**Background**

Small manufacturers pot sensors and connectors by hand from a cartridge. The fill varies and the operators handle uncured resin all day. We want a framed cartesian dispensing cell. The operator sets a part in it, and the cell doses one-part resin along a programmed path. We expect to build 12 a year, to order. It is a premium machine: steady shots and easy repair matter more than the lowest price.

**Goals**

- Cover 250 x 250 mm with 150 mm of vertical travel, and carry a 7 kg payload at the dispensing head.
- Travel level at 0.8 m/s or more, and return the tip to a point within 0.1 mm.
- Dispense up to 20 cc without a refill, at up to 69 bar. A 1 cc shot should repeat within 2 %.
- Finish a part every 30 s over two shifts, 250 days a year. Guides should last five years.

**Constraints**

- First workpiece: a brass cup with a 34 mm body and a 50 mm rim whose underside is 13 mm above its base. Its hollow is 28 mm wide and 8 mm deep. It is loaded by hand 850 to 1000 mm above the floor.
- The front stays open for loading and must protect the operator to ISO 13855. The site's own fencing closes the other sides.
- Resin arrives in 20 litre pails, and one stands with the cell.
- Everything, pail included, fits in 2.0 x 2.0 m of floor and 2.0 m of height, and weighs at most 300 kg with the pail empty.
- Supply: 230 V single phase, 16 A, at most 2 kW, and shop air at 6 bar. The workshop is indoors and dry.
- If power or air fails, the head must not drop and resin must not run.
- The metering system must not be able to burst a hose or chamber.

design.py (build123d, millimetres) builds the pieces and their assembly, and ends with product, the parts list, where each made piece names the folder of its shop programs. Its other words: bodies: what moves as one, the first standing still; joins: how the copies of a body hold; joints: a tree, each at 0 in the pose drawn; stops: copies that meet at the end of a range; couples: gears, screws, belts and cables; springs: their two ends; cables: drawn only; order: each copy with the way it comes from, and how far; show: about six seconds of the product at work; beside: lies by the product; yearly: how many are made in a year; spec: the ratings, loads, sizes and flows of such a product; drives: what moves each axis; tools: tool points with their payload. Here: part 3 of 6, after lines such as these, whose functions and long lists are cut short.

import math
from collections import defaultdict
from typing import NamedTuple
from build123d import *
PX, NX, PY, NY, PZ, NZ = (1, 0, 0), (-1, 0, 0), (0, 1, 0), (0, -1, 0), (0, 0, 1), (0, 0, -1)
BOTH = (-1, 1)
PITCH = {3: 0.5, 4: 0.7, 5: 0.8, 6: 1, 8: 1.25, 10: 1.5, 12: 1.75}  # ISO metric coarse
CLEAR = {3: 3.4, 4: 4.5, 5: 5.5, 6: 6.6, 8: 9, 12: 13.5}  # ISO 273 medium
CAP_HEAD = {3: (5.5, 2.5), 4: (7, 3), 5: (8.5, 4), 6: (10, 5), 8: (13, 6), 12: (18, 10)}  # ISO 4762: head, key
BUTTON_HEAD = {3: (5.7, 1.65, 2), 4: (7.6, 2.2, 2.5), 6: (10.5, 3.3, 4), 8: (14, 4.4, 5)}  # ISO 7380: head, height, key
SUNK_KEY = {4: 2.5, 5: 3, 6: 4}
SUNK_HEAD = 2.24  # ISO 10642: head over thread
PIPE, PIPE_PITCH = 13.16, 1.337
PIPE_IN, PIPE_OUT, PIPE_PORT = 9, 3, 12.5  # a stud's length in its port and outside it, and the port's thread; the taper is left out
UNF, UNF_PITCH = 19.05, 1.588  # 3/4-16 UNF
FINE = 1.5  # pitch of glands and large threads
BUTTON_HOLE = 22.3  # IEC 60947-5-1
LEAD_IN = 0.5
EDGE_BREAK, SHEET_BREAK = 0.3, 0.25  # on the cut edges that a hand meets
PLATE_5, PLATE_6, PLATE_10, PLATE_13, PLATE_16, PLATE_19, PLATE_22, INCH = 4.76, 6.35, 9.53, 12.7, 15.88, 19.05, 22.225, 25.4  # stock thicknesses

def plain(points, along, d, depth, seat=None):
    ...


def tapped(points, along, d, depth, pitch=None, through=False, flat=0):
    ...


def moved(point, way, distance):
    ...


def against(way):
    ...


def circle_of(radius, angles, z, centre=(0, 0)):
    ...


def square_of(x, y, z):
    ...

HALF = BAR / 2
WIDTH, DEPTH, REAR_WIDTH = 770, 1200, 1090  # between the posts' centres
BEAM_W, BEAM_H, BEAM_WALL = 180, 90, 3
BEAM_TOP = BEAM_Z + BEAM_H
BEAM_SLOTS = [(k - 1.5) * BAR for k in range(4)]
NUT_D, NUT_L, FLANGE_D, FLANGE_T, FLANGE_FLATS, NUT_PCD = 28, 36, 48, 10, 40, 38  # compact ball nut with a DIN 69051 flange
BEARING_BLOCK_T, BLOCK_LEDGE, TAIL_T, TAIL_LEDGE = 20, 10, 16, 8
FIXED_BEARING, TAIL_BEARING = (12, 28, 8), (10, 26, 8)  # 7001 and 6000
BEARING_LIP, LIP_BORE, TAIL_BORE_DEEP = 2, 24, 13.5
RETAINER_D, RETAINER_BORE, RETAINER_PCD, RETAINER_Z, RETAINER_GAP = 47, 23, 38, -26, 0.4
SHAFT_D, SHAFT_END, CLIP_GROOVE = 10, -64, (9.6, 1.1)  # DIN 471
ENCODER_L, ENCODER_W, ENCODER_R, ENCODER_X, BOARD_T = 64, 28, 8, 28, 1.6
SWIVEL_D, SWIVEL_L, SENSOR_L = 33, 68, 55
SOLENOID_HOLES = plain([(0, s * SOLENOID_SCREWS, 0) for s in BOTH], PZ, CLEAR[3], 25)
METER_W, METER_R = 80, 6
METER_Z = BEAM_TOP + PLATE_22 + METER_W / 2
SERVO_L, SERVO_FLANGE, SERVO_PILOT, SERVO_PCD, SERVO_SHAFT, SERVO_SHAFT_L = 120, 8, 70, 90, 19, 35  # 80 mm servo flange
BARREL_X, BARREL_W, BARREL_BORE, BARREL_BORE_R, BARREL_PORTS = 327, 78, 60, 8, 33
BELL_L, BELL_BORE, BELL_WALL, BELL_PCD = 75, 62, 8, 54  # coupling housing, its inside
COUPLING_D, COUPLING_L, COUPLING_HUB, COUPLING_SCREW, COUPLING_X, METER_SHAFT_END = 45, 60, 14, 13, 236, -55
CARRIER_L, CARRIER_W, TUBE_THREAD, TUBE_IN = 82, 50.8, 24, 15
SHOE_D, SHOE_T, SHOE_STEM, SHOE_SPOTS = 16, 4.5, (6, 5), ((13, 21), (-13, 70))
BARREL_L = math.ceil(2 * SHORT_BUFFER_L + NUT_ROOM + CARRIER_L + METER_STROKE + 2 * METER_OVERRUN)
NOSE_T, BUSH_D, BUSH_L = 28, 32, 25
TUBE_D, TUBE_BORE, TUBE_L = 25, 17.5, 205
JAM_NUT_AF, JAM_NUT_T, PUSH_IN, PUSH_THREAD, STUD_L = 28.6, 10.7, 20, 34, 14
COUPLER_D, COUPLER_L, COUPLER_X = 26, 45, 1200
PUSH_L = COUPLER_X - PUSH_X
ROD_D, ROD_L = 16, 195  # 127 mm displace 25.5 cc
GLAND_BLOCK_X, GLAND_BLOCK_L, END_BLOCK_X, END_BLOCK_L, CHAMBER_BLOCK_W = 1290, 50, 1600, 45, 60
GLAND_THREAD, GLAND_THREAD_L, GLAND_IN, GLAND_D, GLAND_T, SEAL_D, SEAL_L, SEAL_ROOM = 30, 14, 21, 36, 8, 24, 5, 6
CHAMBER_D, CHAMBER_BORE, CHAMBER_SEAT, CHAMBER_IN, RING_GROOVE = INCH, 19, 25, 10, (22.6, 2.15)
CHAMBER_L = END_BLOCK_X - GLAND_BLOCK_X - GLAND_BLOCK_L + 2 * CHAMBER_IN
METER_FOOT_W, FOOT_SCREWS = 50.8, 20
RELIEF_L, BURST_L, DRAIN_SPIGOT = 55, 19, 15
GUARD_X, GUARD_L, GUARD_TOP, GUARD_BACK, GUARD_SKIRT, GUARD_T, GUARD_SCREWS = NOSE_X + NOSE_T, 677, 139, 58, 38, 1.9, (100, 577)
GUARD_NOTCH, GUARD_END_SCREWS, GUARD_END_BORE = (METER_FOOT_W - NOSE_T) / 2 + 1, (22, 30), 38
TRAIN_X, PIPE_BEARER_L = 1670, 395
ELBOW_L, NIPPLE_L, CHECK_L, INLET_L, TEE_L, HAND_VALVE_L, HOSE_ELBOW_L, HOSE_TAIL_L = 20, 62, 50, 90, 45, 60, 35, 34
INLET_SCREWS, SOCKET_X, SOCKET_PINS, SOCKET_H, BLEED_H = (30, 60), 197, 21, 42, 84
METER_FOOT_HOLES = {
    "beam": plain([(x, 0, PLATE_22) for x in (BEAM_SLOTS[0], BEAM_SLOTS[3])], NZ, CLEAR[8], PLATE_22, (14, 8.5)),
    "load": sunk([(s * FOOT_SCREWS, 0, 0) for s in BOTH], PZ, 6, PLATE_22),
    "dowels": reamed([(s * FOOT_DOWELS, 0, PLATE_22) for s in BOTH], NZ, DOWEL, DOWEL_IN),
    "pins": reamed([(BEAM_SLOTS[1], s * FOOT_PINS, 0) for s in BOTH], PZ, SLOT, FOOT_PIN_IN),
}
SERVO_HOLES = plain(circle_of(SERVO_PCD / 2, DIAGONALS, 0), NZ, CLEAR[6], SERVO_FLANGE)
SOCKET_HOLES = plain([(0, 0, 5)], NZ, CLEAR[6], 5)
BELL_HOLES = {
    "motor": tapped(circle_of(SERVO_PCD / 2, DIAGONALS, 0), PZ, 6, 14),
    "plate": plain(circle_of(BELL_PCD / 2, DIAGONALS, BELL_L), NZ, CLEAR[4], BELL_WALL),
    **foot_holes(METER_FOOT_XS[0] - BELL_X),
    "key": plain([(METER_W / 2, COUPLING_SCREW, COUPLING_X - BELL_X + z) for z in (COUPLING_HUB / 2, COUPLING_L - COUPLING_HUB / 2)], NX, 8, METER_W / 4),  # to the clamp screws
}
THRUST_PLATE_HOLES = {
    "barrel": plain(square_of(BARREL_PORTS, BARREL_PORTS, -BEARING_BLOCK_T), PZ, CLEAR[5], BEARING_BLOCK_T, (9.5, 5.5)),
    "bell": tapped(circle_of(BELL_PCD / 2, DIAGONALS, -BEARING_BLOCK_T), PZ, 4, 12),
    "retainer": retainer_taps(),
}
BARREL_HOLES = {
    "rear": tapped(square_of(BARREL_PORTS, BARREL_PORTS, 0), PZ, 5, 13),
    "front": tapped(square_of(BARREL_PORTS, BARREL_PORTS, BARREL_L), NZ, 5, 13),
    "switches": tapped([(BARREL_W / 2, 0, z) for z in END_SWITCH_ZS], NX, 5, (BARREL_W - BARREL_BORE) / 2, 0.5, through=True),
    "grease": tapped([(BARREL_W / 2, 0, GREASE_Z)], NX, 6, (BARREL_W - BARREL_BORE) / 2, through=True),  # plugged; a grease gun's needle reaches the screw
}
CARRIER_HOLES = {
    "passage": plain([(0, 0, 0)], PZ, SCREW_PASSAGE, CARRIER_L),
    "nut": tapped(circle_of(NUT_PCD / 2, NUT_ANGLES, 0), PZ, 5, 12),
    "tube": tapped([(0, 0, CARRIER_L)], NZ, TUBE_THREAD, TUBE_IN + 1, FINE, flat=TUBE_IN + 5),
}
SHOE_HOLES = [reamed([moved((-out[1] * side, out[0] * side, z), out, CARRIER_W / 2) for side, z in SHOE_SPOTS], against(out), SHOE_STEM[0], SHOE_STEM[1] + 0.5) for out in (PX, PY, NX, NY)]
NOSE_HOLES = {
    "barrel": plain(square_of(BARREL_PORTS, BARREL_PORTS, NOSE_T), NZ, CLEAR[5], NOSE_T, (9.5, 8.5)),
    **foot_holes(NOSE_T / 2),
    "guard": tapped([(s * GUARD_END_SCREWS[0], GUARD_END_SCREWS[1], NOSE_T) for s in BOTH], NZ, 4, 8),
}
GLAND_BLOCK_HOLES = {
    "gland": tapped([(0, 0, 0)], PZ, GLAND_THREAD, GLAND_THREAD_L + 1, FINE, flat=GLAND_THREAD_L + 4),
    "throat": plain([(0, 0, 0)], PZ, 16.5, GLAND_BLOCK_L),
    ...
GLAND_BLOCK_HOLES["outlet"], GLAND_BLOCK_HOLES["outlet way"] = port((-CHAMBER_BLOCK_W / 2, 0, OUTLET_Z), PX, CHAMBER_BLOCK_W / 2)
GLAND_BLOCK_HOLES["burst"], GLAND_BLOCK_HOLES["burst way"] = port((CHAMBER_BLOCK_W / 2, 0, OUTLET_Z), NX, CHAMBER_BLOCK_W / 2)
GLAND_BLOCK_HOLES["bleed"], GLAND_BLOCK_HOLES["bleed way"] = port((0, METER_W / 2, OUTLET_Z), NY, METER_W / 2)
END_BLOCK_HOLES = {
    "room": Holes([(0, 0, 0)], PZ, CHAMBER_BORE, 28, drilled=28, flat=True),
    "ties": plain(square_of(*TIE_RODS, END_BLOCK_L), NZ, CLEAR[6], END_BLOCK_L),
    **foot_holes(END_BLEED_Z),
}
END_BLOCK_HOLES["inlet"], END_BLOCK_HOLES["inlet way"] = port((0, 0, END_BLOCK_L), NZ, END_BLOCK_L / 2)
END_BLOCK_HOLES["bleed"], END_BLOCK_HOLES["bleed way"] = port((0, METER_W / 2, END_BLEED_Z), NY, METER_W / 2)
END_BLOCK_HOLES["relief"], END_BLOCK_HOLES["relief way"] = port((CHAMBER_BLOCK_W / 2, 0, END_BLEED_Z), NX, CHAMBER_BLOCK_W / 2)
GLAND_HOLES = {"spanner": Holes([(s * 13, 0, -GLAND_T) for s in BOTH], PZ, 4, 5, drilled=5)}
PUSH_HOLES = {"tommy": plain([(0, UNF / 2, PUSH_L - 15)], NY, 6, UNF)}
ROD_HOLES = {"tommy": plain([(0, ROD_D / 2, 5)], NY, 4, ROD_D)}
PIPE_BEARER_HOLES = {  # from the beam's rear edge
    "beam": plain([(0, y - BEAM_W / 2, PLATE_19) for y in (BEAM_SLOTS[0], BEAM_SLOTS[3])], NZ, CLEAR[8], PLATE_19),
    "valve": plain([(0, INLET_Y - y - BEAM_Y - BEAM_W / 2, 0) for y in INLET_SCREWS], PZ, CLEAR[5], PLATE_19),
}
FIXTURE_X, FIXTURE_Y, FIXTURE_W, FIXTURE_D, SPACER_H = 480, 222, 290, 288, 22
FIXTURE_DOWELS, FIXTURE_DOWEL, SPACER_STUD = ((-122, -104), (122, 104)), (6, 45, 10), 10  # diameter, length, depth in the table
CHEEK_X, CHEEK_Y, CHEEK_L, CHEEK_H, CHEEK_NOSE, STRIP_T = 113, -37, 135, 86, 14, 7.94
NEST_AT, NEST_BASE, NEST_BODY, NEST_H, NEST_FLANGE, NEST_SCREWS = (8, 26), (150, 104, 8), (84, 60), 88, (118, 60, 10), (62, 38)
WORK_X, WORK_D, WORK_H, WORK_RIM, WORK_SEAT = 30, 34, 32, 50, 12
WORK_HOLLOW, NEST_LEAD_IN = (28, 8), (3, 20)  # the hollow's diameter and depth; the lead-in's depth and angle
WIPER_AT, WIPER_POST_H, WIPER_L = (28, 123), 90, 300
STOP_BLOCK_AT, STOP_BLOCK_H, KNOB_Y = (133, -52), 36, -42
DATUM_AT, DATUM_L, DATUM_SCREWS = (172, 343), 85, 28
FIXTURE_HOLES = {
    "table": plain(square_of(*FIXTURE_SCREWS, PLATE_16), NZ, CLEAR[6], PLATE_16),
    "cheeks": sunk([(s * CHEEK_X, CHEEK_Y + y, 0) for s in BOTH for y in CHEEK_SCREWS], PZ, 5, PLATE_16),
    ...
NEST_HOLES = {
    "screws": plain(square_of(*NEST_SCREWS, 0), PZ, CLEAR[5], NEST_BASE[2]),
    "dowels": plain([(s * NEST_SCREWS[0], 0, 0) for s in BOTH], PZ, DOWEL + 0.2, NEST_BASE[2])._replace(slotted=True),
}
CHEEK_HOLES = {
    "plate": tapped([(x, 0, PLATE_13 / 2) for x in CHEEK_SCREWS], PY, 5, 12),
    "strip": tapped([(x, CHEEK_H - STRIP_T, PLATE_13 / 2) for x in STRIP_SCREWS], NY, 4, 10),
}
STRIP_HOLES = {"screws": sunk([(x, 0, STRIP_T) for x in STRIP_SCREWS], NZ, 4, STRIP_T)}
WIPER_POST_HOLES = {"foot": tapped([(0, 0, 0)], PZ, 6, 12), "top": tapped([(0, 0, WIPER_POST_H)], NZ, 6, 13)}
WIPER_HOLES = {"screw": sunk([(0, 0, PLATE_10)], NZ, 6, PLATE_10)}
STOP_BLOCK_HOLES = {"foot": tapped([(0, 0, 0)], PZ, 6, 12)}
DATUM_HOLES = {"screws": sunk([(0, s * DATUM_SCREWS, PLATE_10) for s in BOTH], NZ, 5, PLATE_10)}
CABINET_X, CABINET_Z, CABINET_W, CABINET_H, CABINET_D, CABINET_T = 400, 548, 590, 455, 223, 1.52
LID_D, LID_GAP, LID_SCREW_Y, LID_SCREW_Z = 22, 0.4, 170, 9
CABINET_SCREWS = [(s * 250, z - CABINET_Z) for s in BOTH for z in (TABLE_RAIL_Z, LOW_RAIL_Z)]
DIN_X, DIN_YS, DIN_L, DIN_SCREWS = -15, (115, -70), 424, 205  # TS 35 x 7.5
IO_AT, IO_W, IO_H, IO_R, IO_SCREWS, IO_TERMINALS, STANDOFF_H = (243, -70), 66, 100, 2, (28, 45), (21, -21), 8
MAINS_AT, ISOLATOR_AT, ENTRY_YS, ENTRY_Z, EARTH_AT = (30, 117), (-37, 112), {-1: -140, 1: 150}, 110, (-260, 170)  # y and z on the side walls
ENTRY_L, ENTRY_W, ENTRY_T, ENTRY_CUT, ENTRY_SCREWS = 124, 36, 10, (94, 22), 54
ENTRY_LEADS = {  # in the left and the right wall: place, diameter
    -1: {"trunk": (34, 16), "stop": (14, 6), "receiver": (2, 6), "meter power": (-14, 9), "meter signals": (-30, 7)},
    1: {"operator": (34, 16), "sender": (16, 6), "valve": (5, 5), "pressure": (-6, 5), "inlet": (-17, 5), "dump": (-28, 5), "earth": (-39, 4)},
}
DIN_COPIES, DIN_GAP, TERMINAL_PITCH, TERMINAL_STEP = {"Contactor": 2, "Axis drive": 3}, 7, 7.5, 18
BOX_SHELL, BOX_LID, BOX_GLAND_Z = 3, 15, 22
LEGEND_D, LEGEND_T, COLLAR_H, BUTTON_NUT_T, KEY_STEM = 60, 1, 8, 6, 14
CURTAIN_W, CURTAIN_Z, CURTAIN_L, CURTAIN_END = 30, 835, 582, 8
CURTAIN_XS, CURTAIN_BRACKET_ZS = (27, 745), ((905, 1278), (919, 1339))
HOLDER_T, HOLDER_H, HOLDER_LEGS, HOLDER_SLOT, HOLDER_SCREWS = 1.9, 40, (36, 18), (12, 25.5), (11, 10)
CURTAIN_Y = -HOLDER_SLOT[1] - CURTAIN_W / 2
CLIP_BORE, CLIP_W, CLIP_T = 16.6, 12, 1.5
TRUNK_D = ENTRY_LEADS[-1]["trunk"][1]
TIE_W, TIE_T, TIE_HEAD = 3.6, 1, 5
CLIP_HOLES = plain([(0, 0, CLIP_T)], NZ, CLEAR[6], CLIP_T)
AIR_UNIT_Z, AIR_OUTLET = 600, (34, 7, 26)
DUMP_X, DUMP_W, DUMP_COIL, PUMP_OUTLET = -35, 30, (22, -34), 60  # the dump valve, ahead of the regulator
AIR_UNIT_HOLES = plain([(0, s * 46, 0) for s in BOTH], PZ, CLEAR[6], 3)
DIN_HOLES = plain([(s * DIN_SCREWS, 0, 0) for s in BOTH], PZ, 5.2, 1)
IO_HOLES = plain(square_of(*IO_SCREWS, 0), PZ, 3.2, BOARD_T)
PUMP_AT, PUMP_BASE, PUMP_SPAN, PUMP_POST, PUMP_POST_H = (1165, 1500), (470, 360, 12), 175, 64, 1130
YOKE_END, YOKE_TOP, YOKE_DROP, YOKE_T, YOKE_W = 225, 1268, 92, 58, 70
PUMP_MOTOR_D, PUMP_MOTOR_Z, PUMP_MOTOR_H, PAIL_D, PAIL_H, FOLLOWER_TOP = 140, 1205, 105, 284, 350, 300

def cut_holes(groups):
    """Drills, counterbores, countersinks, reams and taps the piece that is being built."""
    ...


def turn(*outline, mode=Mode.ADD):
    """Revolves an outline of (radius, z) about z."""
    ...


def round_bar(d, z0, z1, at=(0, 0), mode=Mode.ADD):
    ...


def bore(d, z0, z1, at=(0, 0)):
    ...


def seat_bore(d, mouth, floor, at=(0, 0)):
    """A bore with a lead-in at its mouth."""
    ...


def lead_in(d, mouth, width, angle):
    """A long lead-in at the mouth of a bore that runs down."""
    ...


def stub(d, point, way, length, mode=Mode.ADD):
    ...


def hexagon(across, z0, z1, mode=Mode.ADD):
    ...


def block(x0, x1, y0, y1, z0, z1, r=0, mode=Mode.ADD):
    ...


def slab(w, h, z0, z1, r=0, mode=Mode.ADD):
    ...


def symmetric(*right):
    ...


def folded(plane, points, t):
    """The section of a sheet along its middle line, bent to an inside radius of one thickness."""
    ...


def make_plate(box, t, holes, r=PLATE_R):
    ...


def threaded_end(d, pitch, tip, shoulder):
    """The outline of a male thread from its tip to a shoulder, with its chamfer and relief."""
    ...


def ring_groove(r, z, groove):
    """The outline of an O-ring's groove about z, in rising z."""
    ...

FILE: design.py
def pipe_stud():
    """An R1/4 stud; the port's face lies on z = 0."""
    round_bar(PIPE, -PIPE_IN, PIPE_OUT)


def make_inlet_swivel():
    with BuildPart() as swivel:
        round_bar(SWIVEL_D, PIPE_OUT, SWIVEL_L - 12)
        chamfer(swivel.edges().filter_by(GeomType.CIRCLE), 2)
        pipe_stud()
        stub(14, (0, 0, SWIVEL_L - 24), PX, 30)
        bore(6, -PIPE_IN, SWIVEL_L - 20)
        bore(20, SWIVEL_L - 16, SWIVEL_L - 12)
        stub(6, (0, 0, SWIVEL_L - 24), PX, 30, Mode.SUBTRACT)
    return swivel.part


def make_swivel_cap():
    with BuildPart() as cap:
        round_bar(SWIVEL_D - 4, 0, 12)
        fillet(cap.edges().sort_by(Axis.Z)[-1], 3)
        round_bar(20.02, -4, 0)
    return cap.part


def make_pressure_sensor():
    with BuildPart() as sensor:
        round_bar(SWIVEL_D, 11, SENSOR_L)
        chamfer(sensor.edges().filter_by(GeomType.CIRCLE), 2)
        hexagon(27, PIPE_OUT, 11)
        pipe_stud()
    return sensor.part


def make_solenoid_valve():
    with BuildPart() as valve:
        slab(20, 50, 0, 25, 1)
        slab(20, 28, 25, 56, 3)
        for y in (-8, 8):
            stub(10, (0, y, 12), NX, 22)
        cut_holes([SOLENOID_HOLES])
    return valve.part


def make_air_elbow():
    with BuildPart() as elbow:
        round_bar(5, -4, 0)
        hexagon(9, 0, 5)
        round_bar(10, 5, 20)
        stub(12, (-5, 0, 14), PX, 21)
        bore(2.5, -4, 14)
        stub(6, (0, 0, 14), PX, 16, Mode.SUBTRACT)
    return elbow.part


# ================================================================ meter
def make_meter_foot():
    with BuildPart() as foot:
        slab(BEAM_W, METER_FOOT_W, 0, PLATE_22)
        cut_holes(METER_FOOT_HOLES)
    return foot.part


def make_coupling_housing():
    with BuildPart() as bell:
        slab(METER_W, METER_W, 0, BELL_L, METER_R)
        seat_bore(SERVO_PILOT, 0, 4)
        bore(BELL_BORE, 4, BELL_L - BELL_WALL)
        seat_bore(RETAINER_D, BELL_L, BELL_L - BELL_WALL)
        cut_holes(BELL_HOLES)
    return bell.part


def make_thrust_plate():
    with BuildPart() as plate:
        slab(METER_W, METER_W, -BEARING_BLOCK_T, 0, METER_R)
        seat_bore(FIXED_BEARING[1], -BEARING_BLOCK_T, -BEARING_LIP)
        bore(LIP_BORE, -BEARING_LIP, 0)
        cut_holes(THRUST_PLATE_HOLES)
    return plate.part


def barrel_section():
    with BuildSketch() as section:
        RectangleRounded(BARREL_W, BARREL_W, 5)
        RectangleRounded(BARREL_BORE, BARREL_BORE, BARREL_BORE_R, mode=Mode.SUBTRACT)
        with Locations(*[Rot(0, 0, a) * Pos(s * 16, BARREL_W / 2) for a in range(0, 360, 90) for s in BOTH]):
            Rectangle(6, 8, mode=Mode.SUBTRACT)
    return section.sketch


def make_barrel():
    with BuildPart() as barrel:
        extrude(barrel_section(), BARREL_L)
        cut_holes(BARREL_HOLES)
    return barrel.part


def make_nut_carrier():
    with BuildPart() as carrier:
        slab(CARRIER_W, CARRIER_W, 0, CARRIER_L)
        seat_bore(NUT_D, 0, NUT_L + 1)
        cut_holes([*CARRIER_HOLES.values(), *SHOE_HOLES])
    return carrier.part


SHOE_R = SHOE_STEM[0] / 2 + 0.04
SHOE_OUTSIDE = [(SHOE_R - LEAD_IN, -SHOE_STEM[1]), (SHOE_R, LEAD_IN - SHOE_STEM[1]), (SHOE_R, 0), (SHOE_D / 2, 0), (SHOE_D / 2, SHOE_T - LEAD_IN), (SHOE_D / 2 - LEAD_IN, SHOE_T)]


def make_guide_shoe():
    with BuildPart() as shoe:
        turn((0, -SHOE_STEM[1]), *SHOE_OUTSIDE, (0, SHOE_T))
    return shoe.part


def make_meter_nose():
    with BuildPart() as nose:
        slab(METER_W, METER_W, 0, NOSE_T, METER_R)
        seat_bore(BUSH_D, NOSE_T, NOSE_T - BUSH_L)
        bore(TUBE_D + 2, 0, NOSE_T)
        cut_holes(NOSE_HOLES)
    return nose.part


TUBE_OUTSIDE = [*threaded_end(TUBE_THREAD, FINE, 0, TUBE_IN), (TUBE_D / 2, TUBE_IN), (TUBE_D / 2, TUBE_L - 1), (TUBE_D / 2 - 1, TUBE_L)]
TUBE_BORES = {"push rod": tapped([(0, 0, TUBE_L)], NZ, UNF, PUSH_IN + 4, UNF_PITCH, through=True)}


def make_thrust_tube():
    with BuildPart() as tube:
        turn((TUBE_BORE / 2, 0), *TUBE_OUTSIDE, (TUBE_BORE / 2, TUBE_L))
        cut_holes(TUBE_BORES)
    return tube.part


PUSH_OUTSIDE = [*threaded_end(UNF, UNF_PITCH, 0, PUSH_THREAD + 3), (UNF / 2, PUSH_THREAD + 3), (UNF / 2, PUSH_L), *threaded_end(10, PITCH[10], PUSH_L + STUD_L, PUSH_L)[::-1]]


def make_push_rod():
    with BuildPart() as rod:
        turn((0, 0), *PUSH_OUTSIDE, (0, PUSH_L + STUD_L))
        cut_holes(PUSH_HOLES)
    return rod.part


ROD_OUTSIDE = [*threaded_end(10, PITCH[10], -STUD_L, 0), (ROD_D / 2, 0), (ROD_D / 2, ROD_L - 3), (ROD_D / 2 - 1.1, ROD_L)]  # a 20 degree lead-in for the packing


def make_metering_rod():
    with BuildPart() as rod:
        turn((0, -STUD_L), *ROD_OUTSIDE, (0, ROD_L))
        cut_holes(ROD_HOLES)
    return rod.part


def make_gland_block():
    with BuildPart() as body:
        slab(CHAMBER_BLOCK_W, METER_W, 0, GLAND_BLOCK_L, METER_R)
        seat_bore(SEAL_D, GLAND_BLOCK_HOLES["gland"].drilled, GLAND_IN + SEAL_ROOM)
        seat_bore(CHAMBER_SEAT, GLAND_BLOCK_L, GLAND_BLOCK_L - CHAMBER_IN)
        cut_holes(GLAND_BLOCK_HOLES)
    return body.part


def make_end_block():
    with BuildPart() as body:
        slab(CHAMBER_BLOCK_W, METER_W, 0, END_BLOCK_L, METER_R)
        seat_bore(CHAMBER_SEAT, 0, CHAMBER_IN)
        cut_holes(END_BLOCK_HOLES)
    return body.part


CHAMBER_R = CHAMBER_SEAT / 2 - 0.025
CHAMBER_END = [(CHAMBER_R - LEAD_IN, 0), (CHAMBER_R, LEAD_IN), *ring_groove(CHAMBER_R, CHAMBER_IN / 2, RING_GROOVE), (CHAMBER_R, CHAMBER_IN + 1), (CHAMBER_D / 2, CHAMBER_IN + 2)]
CHAMBER_OUTSIDE = [*CHAMBER_END, *((r, CHAMBER_L - z) for r, z in reversed(CHAMBER_END))]


def make_chamber():
    with BuildPart() as chamber:
        turn((CHAMBER_BORE / 2, 0), *CHAMBER_OUTSIDE, (CHAMBER_BORE / 2, CHAMBER_L))
    return chamber.part


GLAND_R = SEAL_D / 2 - 0.02  # its spigot centres it in the packing's bore
GLAND_OUTSIDE = [(GLAND_R - 0.2, GLAND_IN), (GLAND_R, GLAND_IN - 0.2), (GLAND_R, GLAND_THREAD_L), *threaded_end(GLAND_THREAD, FINE, GLAND_THREAD_L, 0),
                 (GLAND_D / 2, 0), (GLAND_D / 2, 1 - GLAND_T), (GLAND_D / 2 - 1, -GLAND_T)]
GLAND_BORE = ROD_D + 0.06


def make_packing_gland():
    with BuildPart() as gland:
        turn((0, GLAND_IN), *GLAND_OUTSIDE, (0, -GLAND_T))
        seat_bore(GLAND_BORE, -GLAND_T, GLAND_IN)
        cut_holes(GLAND_HOLES)
    return gland.part


# The guard's middle line, from the middle of the beam's top: skirt, roof, back and foot.
GUARD_LINE = [(-BEAM_W / 2 - GUARD_T / 2, -GUARD_SKIRT), (-BEAM_W / 2 - GUARD_T / 2, GUARD_TOP), (GUARD_BACK, GUARD_TOP), (GUARD_BACK, GUARD_T / 2), (BEAM_W / 2 - 4, GUARD_T / 2)]
GUARD_HOLES = {
    "skirt": plain([(-BEAM_W / 2 - GUARD_T, -HALF, z) for z in GUARD_SCREWS], PX, CLEAR[6], GUARD_T),
    "foot": plain([(BEAM_SLOTS[3], GUARD_T, z) for z in GUARD_SCREWS], NY, CLEAR[6], GUARD_T),
}


def make_rod_guard():
    with BuildPart() as guard:
        extrude(folded(Plane.XY, GUARD_LINE, GUARD_T), GUARD_L, dir=PZ)
        cut_faces = guard.faces().sort_by(SortBy.AREA)[:4]
        chamfer([e for face in cut_faces for e in face.edges()], SHEET_BREAK)
        cut_holes(GUARD_HOLES)
        block(GUARD_BACK - GUARD_T, BEAM_W / 2, -1, PLATE_22 + 0.5, -1, GUARD_NOTCH, mode=Mode.SUBTRACT)  # clear of the nose's foot
    return guard.part


# A plate on the nose and one on the gland block close the guard's ends; measured from the rod's middle.
GUARD_END = (0.5 - BEAM_W / 2, 0.3 - METER_W / 2, GUARD_BACK - GUARD_T / 2 - 0.5, BEAM_TOP + GUARD_TOP - GUARD_T / 2 - 0.5 - METER_Z)
GUARD_END_HOLES = {
    "screws": plain([(s * GUARD_END_SCREWS[0], GUARD_END_SCREWS[1], 0) for s in BOTH], PZ, CLEAR[4], GUARD_T),
    "rod": plain([(0, 0, 0)], PZ, GUARD_END_BORE, GUARD_T),
}


def make_guard_end():
    return make_plate(GUARD_END, GUARD_T, GUARD_END_HOLES)


def make_pipe_bearer():
    with BuildPart() as bearer:
        block(-INCH / 2, INCH / 2, -PIPE_BEARER_L, 0, 0, PLATE_19)
        cut_holes(PIPE_BEARER_HOLES)
    return bearer.part


def make_meter_servo():
    """The flange's face lies on z = 0."""
    with BuildPart() as motor:
        slab(METER_W, METER_W, -SERVO_L + 22, 0, METER_R)
        for x, y, _ in square_of(METER_W / 2, METER_W / 2, 0):
            bore(36, -SERVO_L, -SERVO_FLANGE, (x, y))
        slab(METER_W - 4, METER_W - 4, -SERVO_L, 22 - SERVO_L, 36)  # encoder cover
        block(-18, 18, METER_W / 2 - 3, METER_W / 2 + 14, 4 - SERVO_L, 34 - SERVO_L, 2)  # lead outlet
        round_bar(22, -SERVO_L - 1.5, -SERVO_L)  # cap over the encoder's screw
        round_bar(SERVO_PILOT - 0.02, 0, 3)
        bore(SERVO_SHAFT + 0.2, -60, 3)
        cut_holes([SERVO_HOLES])
    return motor.part


def make_servo_shaft():
    with BuildPart() as shaft:
        round_bar(SERVO_SHAFT, -60, SERVO_SHAFT_L)
        chamfer(shaft.edges().sort_by(Axis.Z)[-1], LEAD_IN)
    return shaft.part


def make_coupling():
    with BuildPart() as coupling:
        ring, hub = COUPLING_D / 2, COUPLING_D / 2 - 5  # the ring slides back as the coupling slips
        turn((SERVO_SHAFT / 2, 0), (ring, 0), (ring, COUPLING_L / 2), (hub, COUPLING_L / 2), (hub, COUPLING_L),
             (SHAFT_D / 2, COUPLING_L), (SHAFT_D / 2, COUPLING_L / 2 + 3), (SERVO_SHAFT / 2, COUPLING_L / 2 + 3))  # the bores meet between the shafts' ends
    return coupling.part


COUPLER_TAPS = [tapped([(0, 0, z)], way, 10, STUD_L + 2, through=True) for z, way in ((0, PZ), (COUPLER_L, NZ))]


def make_rod_coupler():
    with BuildPart() as coupler:
        round_bar(COUPLER_D, 0, COUPLER_L - 15)
        hexagon(17, COUPLER_L - 15, COUPLER_L)
        cut_holes(COUPLER_TAPS)
    return coupler.part


def pipe_ends(length, male=True):
    """A fitting's thread below z = 0, its passage, and the port at its far end."""
    if male:
        pipe_stud()
    else:
        bore(PIPE, 0, PIPE_PORT)
    bore(7, -PIPE_IN, length)
    bore(PIPE, length - PIPE_PORT, length)

def make_pipe_elbow(reach, leg, port_d):
    with BuildPart() as elbow:
        pipe_stud()
        hexagon(17, PIPE_OUT, reach - 10)
        block(-10, leg, -10, 10, reach - 10, reach + 10, 3)
        bore(7, -PIPE_IN, reach)
        stub(7, (0, 0, reach), PX, leg, Mode.SUBTRACT)
        stub(port_d, (leg, 0, reach), NX, PIPE_PORT, Mode.SUBTRACT)
    return elbow.part


def make_pipe_nipple():
    with BuildPart() as nipple:
        round_bar(PIPE, -PIPE_IN, NIPPLE_L + PIPE_IN)
        round_bar(17, PIPE_OUT, NIPPLE_L - PIPE_OUT)
        bore(7, -PIPE_IN, NIPPLE_L + PIPE_IN)
    return nipple.part


def make_check_valve():
    with BuildPart() as valve:
        hexagon(24, 0, 16)
        round_bar(22, 16, CHECK_L - 16)
        hexagon(24, CHECK_L - 16, CHECK_L - PIPE_OUT)
        round_bar(PIPE, CHECK_L - PIPE_OUT, CHECK_L + PIPE_IN)
        bore(7, 0, CHECK_L + PIPE_IN)
        bore(PIPE, 0, PIPE_PORT)
    return valve.part


INLET_FOOT = METER_Z - BEAM_TOP - PLATE_19
INLET_TAPS = [tapped([(0, -INLET_FOOT, z) for z in INLET_SCREWS], PY, 5, 9, through=True)]


def make_inlet_valve():
    with BuildPart() as valve:
        hexagon(24, 0, INLET_L)
        block(-28, 28, -28, 38, 10, INLET_L - 10, 8)  # air actuator and its pilot solenoid
        block(-12, 12, -INLET_FOOT, 0, 20, INLET_L - 20)
        block(20, 50, 0, 30, 25, 55, 3)
        pipe_ends(INLET_L, male=False)
        cut_holes(INLET_TAPS)
    return valve.part


def make_feed_tee():
    with BuildPart() as tee:
        hexagon(22, PIPE_OUT, TEE_L)
        stub(20, (0, 0, TEE_L * 2 / 3), PY, 36)
        stub(14, (0, 0, TEE_L * 2 / 3), PY, 46)
        pipe_ends(TEE_L)
    return tee.part


def make_hand_valve():
    with BuildPart() as valve:
        hexagon(20, PIPE_OUT, HAND_VALVE_L)
        round_bar(27, HAND_VALVE_L / 2 - 12, HAND_VALVE_L / 2 + 12)
        stub(10, (0, 0, HAND_VALVE_L / 2), PY, 28)
        pipe_ends(HAND_VALVE_L)
    return valve.part


def make_valve_lever():
    with BuildPart() as lever:
        block(-8, 8, 20, 30, -8, 8, 2)
        block(-8, 8, 24, 42, -14, 32, 4)
        stub(9.98, (0, 20, 0), PY, 8, Mode.SUBTRACT)
    return lever.part


def make_bleed_valve():
    with BuildPart() as valve:
        pipe_stud()
        hexagon(19, PIPE_OUT, 38)
        round_bar(12, 38, 56)
        hexagon(17, 56, 66)
        round_bar(6, 66, BLEED_H)
        stub(8, (0, 0, 24), PX, 26)  # vent spout
        bore(5, -PIPE_IN, 14)
    return valve.part


def make_pressure_guard(across, length):
    """A relief valve or a burst plug, in line, with a spigot for its drain hose."""
    with BuildPart() as guard:
        pipe_stud()
        hexagon(across, PIPE_OUT, length)
        round_bar(8, length, length + DRAIN_SPIGOT)
        bore(6, -PIPE_IN, 8)  # the poppet or the disc lies over this bore
        bore(5, 12, length + DRAIN_SPIGOT)
    return guard.part


def make_bleed_handle():
    with BuildPart() as handle:
        slab(12, 40, -6, 3, 4)
        bore(5.98, -6, 0)
    return handle.part


def make_hose_tail():
    with BuildPart() as tail:
        pipe_stud()
        hexagon(17, PIPE_OUT, 11)
        round_bar(14, 11, HOSE_TAIL_L)
        bore(6, -PIPE_IN, HOSE_TAIL_L)
    return tail.part


def make_lead_socket():
    with BuildPart() as socket:
        slab(66, 36, 0, 5, 3)
        for s in BOTH:
            round_bar(22, 5, SOCKET_H, (s * SOCKET_PINS, 0))
        cut_holes([SOCKET_HOLES])
    return socket.part


# ================================================================ fixture
def make_fixture_plate():
    return make_plate((-FIXTURE_W / 2, -FIXTURE_D / 2, FIXTURE_W / 2, FIXTURE_D / 2), PLATE_16, FIXTURE_HOLES)


def make_fixture_spacer():
    with BuildPart() as spacer:
        round_bar(14, 0, SPACER_H)
        bore(6, SPACER_H - SPACER_STUD - 2, SPACER_H)
        shank(6, SPACER_STUD)
    return spacer.part


def make_cheek():
    with BuildPart() as cheek:
        with BuildSketch():
            Polygon((0, 0), (CHEEK_L, 0), (CHEEK_L, CHEEK_H - STRIP_T), (CHEEK_NOSE, CHEEK_H - STRIP_T), (CHEEK_NOSE, CHEEK_H), (0, CHEEK_H), align=None)
        extrude(amount=PLATE_13)
        cut_holes(CHEEK_HOLES)
    return cheek.part


def make_wear_strip():
    return make_plate((CHEEK_NOSE + 0.5, -7, CHEEK_L, 7), STRIP_T, STRIP_HOLES, 1)


def make_wiper_post():
    with BuildPart() as post:
        slab(PLATE_19, INCH, 0, WIPER_POST_H)
        cut_holes(WIPER_POST_HOLES)
    return post.part


def make_wiper_bar():
    return make_plate((-12, -12.5, WIPER_L - 12, 12.5), PLATE_10, WIPER_HOLES, 8)


def make_stop_block():
    with BuildPart() as stop:
        slab(PLATE_19, INCH, 0, STOP_BLOCK_H)
        cut_holes(STOP_BLOCK_HOLES)
    return stop.part


def make_datum_bar():
    return make_plate((-12, -DATUM_L / 2, 12, DATUM_L / 2), PLATE_10, DATUM_HOLES)


def make_nest():
    w, d = NEST_BODY
    with BuildPart() as nest:
        slab(*NEST_BASE[:2], 0, NEST_BASE[2], 5)
        block(-w / 2 - 4, w / 2 - 4, -d / 2, d / 2, 0, NEST_H, 5)
        with BuildSketch(Plane.XZ):
            left, right, under = -w / 2, NEST_FLANGE[0] - w / 2, NEST_H - NEST_FLANGE[2]
            Polygon((left, NEST_H), (left, under - right + w / 2), (w / 2 - 4, under - right + w / 2 - 4), (right, under), (right, NEST_H), align=None)
        extrude(amount=NEST_FLANGE[1] / 2 - 5, both=True)
        for x in (-30, -4, 22):  # ribs
            round_bar(14, 0, NEST_H - 14, (x, -d / 2))
        bore(WORK_D + 0.5, NEST_H, NEST_H - WORK_SEAT, (WORK_X, 0))
        depth, angle = NEST_LEAD_IN
        lead_in(WORK_D + 0.5, (WORK_X, 0, NEST_H), depth * math.tan(math.radians(angle)), angle)
        cut_holes(NEST_HOLES)
    return nest.part


WORK_OUTSIDE = [(WORK_D / 2 - 1, 0), (WORK_D / 2, 1), (WORK_D / 2, WORK_SEAT + 1), (WORK_RIM / 2, WORK_SEAT + 1), (WORK_RIM / 2, WORK_SEAT + 7), (WORK_D / 2, WORK_SEAT + 7), (WORK_D / 2, WORK_H)]


def make_workpiece():
    with BuildPart() as cup:
        turn((0, 0), *WORK_OUTSIDE, (0, WORK_H))
        bore(WORK_HOLLOW[0], WORK_H - WORK_HOLLOW[1], WORK_H)
    return cup.part


# ================================================================ controls
def pan(w, h, depth, t):
    """A sheet on z = 0 with four sides bent up; w, h and depth are outside sizes."""
    bend = 2 * t
    for plane, across, along in ((Plane.XZ, w, h), (Plane.YZ, h, w)):
        x = across / 2 - t / 2
        extrude(folded(plane, [(-x, depth), (-x, t / 2), (x, t / 2), (x, depth)], t), along / 2 - bend, both=True)
    for s in BOTH:  # above the bends the sides reach into the corners
        block(s * (w - t) / 2 - t / 2, s * (w - t) / 2 + t / 2, t + 0.2 - h / 2, h / 2 - t - 0.2, bend + 1, depth)
        block(t + 0.2 - w / 2, w / 2 - t - 0.2, s * (h - t) / 2 - t / 2, s * (h - t) / 2 + t / 2, bend + 1, depth)
    chamfer(edges().filter_by_position(Axis.Z, bend + 2, depth + 1), SHEET_BREAK)


SHEET_PILOT = 3.2
CABINET_HOLES = {
    "frame": plain([(*p, CABINET_T) for p in CABINET_SCREWS], NZ, CLEAR[6], CABINET_T),
    "rails": plain([(DIN_X + s * DIN_SCREWS, y, CABINET_T) for y in DIN_YS for s in BOTH], NZ, SHEET_PILOT, CABINET_T),
    "standoffs": plain([(IO_AT[0] + x, IO_AT[1] + y, 0) for x, y, _ in square_of(*IO_SCREWS, 0)], PZ, 4.2, CABINET_T),
    "earth": plain([(*EARTH_AT, 0)], PZ, 4, CABINET_T),
    "mains": plain([(-CABINET_W / 2, *MAINS_AT)], PX, 20.5, CABINET_T),
    "isolator": plain([(-CABINET_W / 2, *ISOLATOR_AT)], PX, BUTTON_HOLE, CABINET_T),
    "entry left": plain([(-CABINET_W / 2, ENTRY_YS[-1], ENTRY_Z + s * ENTRY_SCREWS) for s in BOTH], PX, SHEET_PILOT, CABINET_T),
    "entry right": plain([(CABINET_W / 2, ENTRY_YS[1], ENTRY_Z + s * ENTRY_SCREWS) for s in BOTH], NX, SHEET_PILOT, CABINET_T),
    "lid left": plain([(-CABINET_W / 2, s * LID_SCREW_Y, CABINET_D - LID_SCREW_Z) for s in BOTH], PX, SHEET_PILOT, CABINET_T),
    "lid right": plain([(CABINET_W / 2, s * LID_SCREW_Y, CABINET_D - LID_SCREW_Z) for s in BOTH], NX, SHEET_PILOT, CABINET_T),
}
VENT, VENT_YS, VENT_ZS = (70, 4), (-160, 60), range(50, 171, 12)  # slots in the right side


def make_cabinet():
    with BuildPart() as cabinet:
        pan(CABINET_W, CABINET_H, CABINET_D, CABINET_T)
        cut_holes(CABINET_HOLES)
        for side, y in ENTRY_YS.items():
            with BuildSketch(Plane.YZ.offset(side * CABINET_W / 2)):
                with Locations((y, ENTRY_Z)):
                    RectangleRounded(ENTRY_CUT[1], ENTRY_CUT[0], 3)
            extrude(amount=-side * CABINET_T, mode=Mode.SUBTRACT)
        with BuildSketch(Plane.YZ.offset(CABINET_W / 2)):
            with Locations(*[(y, z) for y in VENT_YS for z in VENT_ZS]):
                SlotOverall(*VENT)
        extrude(amount=-CABINET_T, mode=Mode.SUBTRACT)
        chamfer(cabinet.edges(Select.LAST).group_by(Axis.X)[-1], SHEET_BREAK)
    return cabinet.part


LID_W, LID_H = (size + 2 * (LID_GAP + CABINET_T) for size in (CABINET_W, CABINET_H))
LID_RISE = 2 * CABINET_T + 0.2  # from the lid's face to the cabinet's rim
LID_HOLES = {side: plain([(s * LID_W / 2, k * LID_SCREW_Y, LID_RISE + LID_SCREW_Z) for k in BOTH], (-s, 0, 0), 4.8, CABINET_T) for side, s in (("left", 1), ("right", -1))}
LID_HOLES["earth"] = plain([(-EARTH_AT[0], EARTH_AT[1], 0)], PZ, 4, CABINET_T)


def make_cabinet_lid():
    with BuildPart() as lid:
        pan(LID_W, LID_H, LID_D, CABINET_T)
        cut_holes(LID_HOLES)
    return lid.part


def make_output_board():
    with BuildPart() as board:
        slab(IO_W, IO_H, 0, BOARD_T, IO_R)
        cut_holes([IO_HOLES])
    return board.part


def make_ring_terminal():
    with BuildPart() as terminal:
        round_bar(8.5, 0, 0.8)
        block(-2.5, 2.5, -10, 0, 0, 0.8)
        stub(5, (0, -8, 2.5), NY, 10)
        bore(4.3, 0, 0.8)
    return terminal.part


def make_din_rail():
    with BuildPart() as rail:
        with BuildSketch(Plane.YZ):
            Polygon(*symmetric((13.5, 0), (13.5, 6.5), (17.5, 6.5), (17.5, 7.5), (12.5, 7.5), (12.5, 1)), align=None)
        extrude(amount=DIN_L / 2, both=True)
        cut_holes([DIN_HOLES])
    return rail.part


def terminals(w, h, depth):
    """A device's terminals: the lower row, then the upper."""
    count = int(w // TERMINAL_PITCH)
    return [[((k - (count - 1) / 2) * TERMINAL_PITCH, s * (h / 2 - 7), depth - TERMINAL_STEP) for k in range(count)] for s in BOTH]


def make_din_unit(w, h, depth):
    """A device that clips on the rail, with a step for its terminals above and below."""
    step = depth - TERMINAL_STEP
    with BuildPart() as unit:
        with BuildSketch(Plane.YZ):
            Polygon(*symmetric((17.5, 7.5), (17.5, 6.5), (16.8, 6.5), (16.8, 4), (h / 2, 4), (h / 2, step), (h / 2 - 14, step), (h / 2 - 14, depth)), align=None)
        extrude(amount=w / 2, both=True)
        cut_holes([plain(row, NZ, 5, 4) for row in terminals(w, h, depth)])
    return unit.part


ENTRY_HOLES = plain([(s * ENTRY_SCREWS, 0, ENTRY_T) for s in BOTH], NZ, 4.8, ENTRY_T, (9, ENTRY_T - 2))


def make_entry_plate(side):
    with BuildPart() as plate:
        slab(ENTRY_L, ENTRY_W, 0, ENTRY_T, 6)
        for x, d in ENTRY_LEADS[side].values():
            bore(d + 0.5, 0, ENTRY_T, (x, 0))
        cut_holes([ENTRY_HOLES])
    return plate.part


def lid_screws(size):
    return [p[:2] for p in square_of(size[0] / 2 - 7, size[1] / 2 - 7, 0)]


def lid_holes(size):
    return plain([(*p, 0) for p in lid_screws(size)], NZ, 3.9, BOX_LID, (7.2, 10))


def make_button_box(size, slot_x, screws, gland_x, thread):
    w, h, depth = size
    with BuildPart() as box:
        slab(w, h, 0, depth - BOX_LID, 4)
        slab(w - 2 * BOX_SHELL, h - 2 * BOX_SHELL, BOX_SHELL, depth, 2, Mode.SUBTRACT)
        for at in lid_screws(size):
            round_bar(10, 0, depth - BOX_LID, at)
            bore(2.7, depth - BOX_LID - 14, depth, at)
        cut_holes([plain([(slot_x, s * screws, 0) for s in BOTH], PZ, CLEAR[6], BOX_SHELL), plain([(gland_x, -h / 2, BOX_GLAND_Z)], PY, thread, BOX_SHELL)])
    return box.part


def make_button_lid(size, buttons, rocker=None):
    """Its front is at z = 0."""
    w, h, _ = size
    with BuildPart() as lid:
        slab(w, h, -BOX_LID, 0, 4)
        fillet(lid.edges().group_by(Axis.Z)[-1], 2)
        slab(w - 2 * BOX_SHELL, h - 2 * BOX_SHELL, -BOX_LID, -BOX_SHELL, 2, Mode.SUBTRACT)
        for at in lid_screws(size):
            round_bar(10, -BOX_LID, -BOX_SHELL, at)
        cut_holes([lid_holes(size), plain([(0, y, 0) for y in buttons], NZ, BUTTON_HOLE, BOX_SHELL)])
        if rocker is not None:
            block(-6.5, 6.5, rocker - 14, rocker + 14, -BOX_SHELL, 0, mode=Mode.SUBTRACT)
    return lid.part


def button_neck():
    """The threaded neck and contact block of a 22 mm device, behind the panel."""
    round_bar(22, -14, 0)
    slab(12, 17, -44, -14, 1)


def make_button():
    with BuildPart() as button:
        round_bar(29.5, 0, COLLAR_H)
        button_neck()
        bore(KEY_STEM, 2, COLLAR_H)
    return button.part


def make_mushroom():
    with BuildPart() as head:
        turn((0, 0), (11, 0), (11, 9), (19, 11), (20, 13), (20, 23), (17, 27), (0, 28))
        round_bar(KEY_STEM + 0.04, -5, 0)
    return head.part


def make_button_face():
    with BuildPart() as face:
        round_bar(26, 0, 7)
        fillet(face.edges().sort_by(Axis.Z)[-1], 1.5)
        round_bar(KEY_STEM + 0.04, -5, 0)
    return face.part


def make_twin_button():
    with BuildPart() as button:
        slab(30, 56, 0, 8, 8)
        button_neck()
    return button.part


def make_twin_key():
    with BuildPart() as key:
        slab(22, 22, 0, 4, 5)
        fillet(key.edges().group_by(Axis.Z)[-1], 1)
    return key.part


def make_rocker():
    with BuildPart() as rocker:
        slab(13, 28, -20, 0)
        slab(16, 32, 0, 2, 1.5)
        with BuildSketch(Plane.YZ):
            Polygon((-13, 2), (13, 2), (13, 6), (0, 3.5), (-13, 3), align=None)
        extrude(amount=5.5, both=True)
        with BuildSketch(Plane.YZ):  # the catches behind the panel
            Polygon(*symmetric((14, -BOX_SHELL - 4), (14.5, -BOX_SHELL)), align=None)
        extrude(amount=3, both=True)
    return rocker.part


def make_isolator():
    with BuildPart() as isolator:
        round_bar(32, 0, 6)
        slab(9, 38, 6, 22, 3)
        button_neck()
    return isolator.part


def curtain_taps(side):
    """Each bar is held on the face that lies toward its post."""
    spots = [z - CURTAIN_Z + s * HOLDER_SCREWS[1] for z in CURTAIN_BRACKET_ZS[side] for s in BOTH]
    if side == 0:
        return [tapped([(-CURTAIN_W / 2, -HALF - HOLDER_SCREWS[0] - CURTAIN_Y, z) for z in spots], PX, 4, 8, through=True)]
    return [tapped([(CURTAIN_XS[1] - WIDTH + HALF + HOLDER_SCREWS[0], -CURTAIN_W / 2, z) for z in spots], PY, 4, 8, through=True)]


def make_curtain_bar(side):
    with BuildPart() as bar:
        slab(CURTAIN_W, CURTAIN_W, 0, CURTAIN_L, 2.5)
        block(CURTAIN_W / 2 - 2, CURTAIN_W / 2, -10, 10, 0, CURTAIN_L, mode=Mode.SUBTRACT)
        cut_holes(curtain_taps(side))
    return bar.part


def make_curtain_window():
    with BuildPart() as window:
        block(CURTAIN_W / 2 - 2, CURTAIN_W / 2, -10, 10, 0, CURTAIN_L)
        for z in (-CURTAIN_END, CURTAIN_L):  # its end caps
            slab(CURTAIN_W, CURTAIN_W, z, z + CURTAIN_END, 2.5)
        round_bar(15, -CURTAIN_END - 22, -CURTAIN_END)
    return window.part


def make_curtain_plug():
    with BuildPart() as plug:
        turn((0, 0), (9, 0), (9, -26), (5, -38), (0, -38))  # M12 connector
    return plug.part


HOLDER_LINE = [(HOLDER_LEGS[0], HOLDER_T / 2), (HOLDER_T / 2, HOLDER_T / 2), (HOLDER_T / 2, HOLDER_LEGS[1])]
HOLDER_HOLES = {"bar": plain([(HOLDER_T, HOLDER_SCREWS[0], s * HOLDER_SCREWS[1]) for s in BOTH], NX, CLEAR[4], HOLDER_T)}


def make_curtain_holder():
    with BuildPart() as holder:
        extrude(folded(Plane.XY, HOLDER_LINE, HOLDER_T), HOLDER_H / 2, both=True)
        with BuildSketch(Plane.XZ):
            with Locations((sum(HOLDER_SLOT) / 2, 0)):
                SlotCenterToCenter(HOLDER_SLOT[1] - HOLDER_SLOT[0], CLEAR[6])
        extrude(amount=-HOLDER_T, mode=Mode.SUBTRACT)
        cut_holes(HOLDER_HOLES)
    return holder.part


# The front panels reach past the ends of the curtain's field, and keep clear of the rails' end caps and the curtain's bars.
# Each outline is its right half, from the middle of the rail that carries it.
LOWER_PANEL = [(315, -14), (315, 24), (361, 24), (361, 65), (341, 65), (341, 92)]
UPPER_PANEL = [(341, -322), (341, -295), (361, -295), (361, -24), (315, -24), (315, 14)]
PANEL_NOTCH = (-362, -324, -270, -171)  # for the stop box
PANEL_HOLES = plain([(x, 0, PLATE_5) for x in (-280, 0, 280)], NZ, CLEAR[6], PLATE_5)


def make_front_panel(outline, notch=None):
    with BuildPart() as panel:
        with BuildSketch():
            Polygon(*symmetric(*outline), align=None)
        extrude(amount=PLATE_5)
        if notch:
            block(*notch, -1, PLATE_5 + 1, mode=Mode.SUBTRACT)
        chamfer([e for face in panel.faces().filter_by(Axis.Z) for e in face.edges()], EDGE_BREAK)
        cut_holes([PANEL_HOLES])
    return panel.part


def make_lower_front_panel():
    return make_front_panel(LOWER_PANEL)


def make_upper_front_panel():
    return make_front_panel(UPPER_PANEL, PANEL_NOTCH)


def make_cable_clip(reach, off):
    """Its tab lies on z = 0, and the cable runs along y."""
    with BuildPart() as clip:
        with BuildSketch(Plane.XZ):
            Polygon((-6.5, 0), (reach, 0), (reach, off), (reach - CLIP_T, off), (reach - CLIP_T, CLIP_T), (-6.5, CLIP_T), align=None)
            with Locations((reach, off)):
                Circle(CLIP_BORE / 2 + CLIP_T)
                Circle(CLIP_BORE / 2, mode=Mode.SUBTRACT)
        extrude(amount=CLIP_W / 2, both=True)
        cut_holes([CLIP_HOLES])
    return clip.part


def make_cable_tie():
    with BuildPart() as tie:
        round_bar(TRUNK_D + 2 * TIE_T, -TIE_W / 2, TIE_W / 2)
        block(TRUNK_D / 2, TRUNK_D / 2 + TIE_HEAD, -TIE_HEAD / 2, TIE_HEAD / 2, -TIE_HEAD / 2, TIE_HEAD / 2, TIE_T)
        bore(TRUNK_D, -TIE_HEAD, TIE_HEAD)
    return tie.part


def make_air_unit():
    with BuildPart() as unit:
        slab(40, 110, 0, 3, 3)
        block(-20, 20, -22, 22, 3, 46, 4)
        stub(36, (0, -22, 26), NY, 14)
        stub(28, (0, 22, 26), PY, 14)
        stub(32, (0, 0, 46), PZ, 14)
        block(DUMP_X - DUMP_W / 2, DUMP_X + DUMP_W / 2 + 1, -18, 18, 6, 46, 2)
        stub(DUMP_COIL[0], (DUMP_X, -18, AIR_OUTLET[2]), NY, 32)
        round_bar(14, 46, PUMP_OUTLET, (DUMP_X, 0))
        stub(12, (DUMP_X - DUMP_W / 2, 0, AIR_OUTLET[2]), NX, 28)  # plug for the shop's air line
        for s in BOTH:  # twin push-in outlet
            stub(11, (0, s * AIR_OUTLET[1], AIR_OUTLET[2]), PX, AIR_OUTLET[0])
        cut_holes([AIR_UNIT_HOLES])
    return unit.part


# ================================================================ feed pump, bought as one unit
def make_pump_ram():
    with BuildPart() as ram:
        slab(*PUMP_BASE[:2], 0, PUMP_BASE[2], 25)
        for s in BOTH:
            round_bar(PUMP_POST, PUMP_BASE[2], PUMP_POST_H, (s * PUMP_SPAN, 0))
            round_bar(PUMP_POST - 14, PUMP_POST_H, YOKE_TOP - 30, (s * PUMP_SPAN, 0))
    return ram.part


def make_pump_yoke():
    low = YOKE_TOP - YOKE_DROP
    with BuildPart() as yoke:
        with BuildSketch(Plane.XZ) as side:
            Polygon(*symmetric((95, low - 36), (PUMP_SPAN - 30, YOKE_TOP - YOKE_T), (YOKE_END - 18, YOKE_TOP - YOKE_T), (YOKE_END, YOKE_TOP - 10), (YOKE_END, YOKE_TOP), (PUMP_SPAN - 25, YOKE_TOP), (70, low)), align=None)
            fillet([v for v in side.vertices() if abs(v.X) < PUMP_SPAN], 20)
        extrude(amount=YOKE_W / 2, both=True)
        for s in BOTH:
            bore(PUMP_POST - 14, PUMP_POST_H, YOKE_TOP - 30, (s * PUMP_SPAN, 0))
        round_bar(PUMP_MOTOR_D - 30, low - 5, PUMP_MOTOR_Z - 12)
        round_bar(PUMP_MOTOR_D + 8, PUMP_MOTOR_Z - 12, PUMP_MOTOR_Z)
        for x, y, _ in circle_of(30, (30, 150, 270), 0):  # tie rods
            round_bar(12, 1000, low - 30, (x, y))
        round_bar(16, 1000, low - 30)
        round_bar(76, 960, 1000)
        round_bar(48, FOLLOWER_TOP, 960)  # the pump's lower, and the follower plate on the resin
        round_bar(PAIL_D - 4, FOLLOWER_TOP - 15, FOLLOWER_TOP)
    return yoke.part


def make_pump_motor():
    with BuildPart() as motor:
        round_bar(PUMP_MOTOR_D, 0, PUMP_MOTOR_H)
        block(-112, -60, -24, 24, 40, 95, 5)  # air valve
    return motor.part


def make_pump_top():
    with BuildPart() as top:
        turn((0, 0), (PUMP_MOTOR_D / 2 + 4, 0), (PUMP_MOTOR_D / 2 + 4, 16), (PUMP_MOTOR_D / 2 - 12, 26), (10, 28), (10, 40), (0, 40))
    return top.part


def make_pump_regulator():
    with BuildPart() as regulator:
        block(-24, 24, -24, 24, 0, 95, 6)
        round_bar(46, 95, 135)
        stub(26, (-50, 0, 62), PX, 100)
        stub(42, (0, -24, 40), NY, 18)
        stub(20, (14, -24, 82), NY, 16)
    return regulator.part


def make_pail():
    with BuildPart() as pail:
        round_bar(PAIL_D, 0, PAIL_H)
        bore(PAIL_D - 4, 2, PAIL_H)
    return pail.part


# ================================================================ fasteners
def shank(d, length):
    tip = min(0.12 * d, 0.6)
    turn((0, 0), (d / 2, 0), (d / 2, tip - length), (d / 2 - tip, -length), (0, -length))


def make_cap_screw(d, length):
    head, key = CAP_HEAD[d]
    with BuildPart() as screw:
        turn((0, 0), (head / 2, 0), (head / 2, 0.9 * d), (head / 2 - 0.1 * d, d), (0, d))
        hexagon(key, 0.45 * d, d, Mode.SUBTRACT)
        shank(d, length)
    return screw.part


def make_button_screw(d, length):
    head, height, key = BUTTON_HEAD[d]
    with BuildPart() as screw:
        with BuildSketch(Plane.XZ):
            with BuildLine():
                Polyline((0.36 * d, height), (0, height), (0, 0), (head / 2, 0), (head / 2, 0.15 * height))
                RadiusArc((head / 2, 0.15 * height), (0.36 * d, height), -0.7 * head)
            make_face()
        revolve(axis=Axis.Z)
        hexagon(key, 0.4 * height, height, Mode.SUBTRACT)
        shank(d, length)
    return screw.part


def make_sunk_screw(d, length):
    head = SUNK_HEAD * d
    with BuildPart() as screw:
        turn((0, 0), (head / 2, 0), (d / 2, (d - head) / 2), (0, (d - head) / 2))
        shank(d, length)
        hexagon(SUNK_KEY[d], -0.44 * d, 0, Mode.SUBTRACT)
    return screw.part


def make_tapping_screw(d, length):
    head, height = 1.9 * d, 0.83 * d
    with BuildPart() as screw:
        turn((0, height), (0.33 * head, height), (head / 2, 0.58 * height), (head / 2, 0), (d / 2, 0), (d / 2, 0.8 * d - length), (0.1 * d, -length), (0, -length))
        slab(d, 0.25 * d, 0.46 * height, height, mode=Mode.SUBTRACT)
        slab(0.25 * d, d, 0.46 * height, height, mode=Mode.SUBTRACT)
    return screw.part


def make_nut(d, across, height):
    with BuildPart() as nut:
        hexagon(across, 0, height)
        corner = min(0.06 * across, height / 3)
        turn((d / 2, 0), (across / 2, 0), (0.58 * across, corner), (0.58 * across, height - corner), (across / 2, height), (d / 2, height), mode=Mode.INTERSECT)
    return nut.part


def make_hammer_nut(thread):
    """For slot 10: its shoulders bear under the lips at z = 0, and the groove runs along x."""
    with BuildPart() as nut:
        with BuildSketch(Plane.YZ):
            Polygon(*symmetric((7.25, -6), (9.75, -3.5), (9.75, 0)), align=None)
        extrude(amount=4.9, both=True)
        with BuildSketch() as plan:
            Rectangle(9.8, 19.5)
            fillet([v for v in plan.vertices() if v.X * v.Y > 0], 4.4)
        extrude(amount=-6, mode=Mode.INTERSECT)
        with BuildSketch() as neck:
            Rectangle(9.8, 9.8)
            fillet([v for v in neck.vertices() if v.X * v.Y > 0], 4.4)
        extrude(amount=2.5)
        bore(thread, -6, 2.5)
    return nut.part


def make_pin(d, length, end):
    with BuildPart() as pin:
        round_bar(d, 0, length)
        chamfer(pin.edges().filter_by(GeomType.CIRCLE), end)
    return pin.part


def make_set_screw(d, length):
    with BuildPart() as screw:
        shank(d, length)
        hexagon(d / 2, -0.4 * d, 0, Mode.SUBTRACT)
    return screw.part


def make_threaded_rod(d, length):
    with BuildPart() as rod:
        shank(d, length)
    return rod.part


def make_clinch_stud(d, length):
    with BuildPart() as stud:
        turn((0, 0), (d / 2, 0), (d / 2, 0.88 * d + length - d), (0.38 * d, length), (0, length))
    return stud.part


# ================================================================ assembly: places, bodies, joins and order
PLACES, BODIES, JOINS, ORDER = defaultdict(list), {"frame": []}, [], []
JOINTS, STOPS, COUPLES, DRIVES, CABLES = [], [], [], [], []


def at(point=(0, 0, 0), z=PZ, x=None):
    return Location(Plane(point, x_dir=x, z_dir=z))


def along(z, y=0):
    return Location((0, y, z))


def listed(vector):
    return [round(v, 3) + 0 for v in vector]


def from_far_side(holes):
    return holes._replace(points=[moved(p, holes.along, holes.depth) for p in holes.points], along=against(holes.along))


def join(how, a, *others):
    JOINS.extend([a, b, how] for b in others)
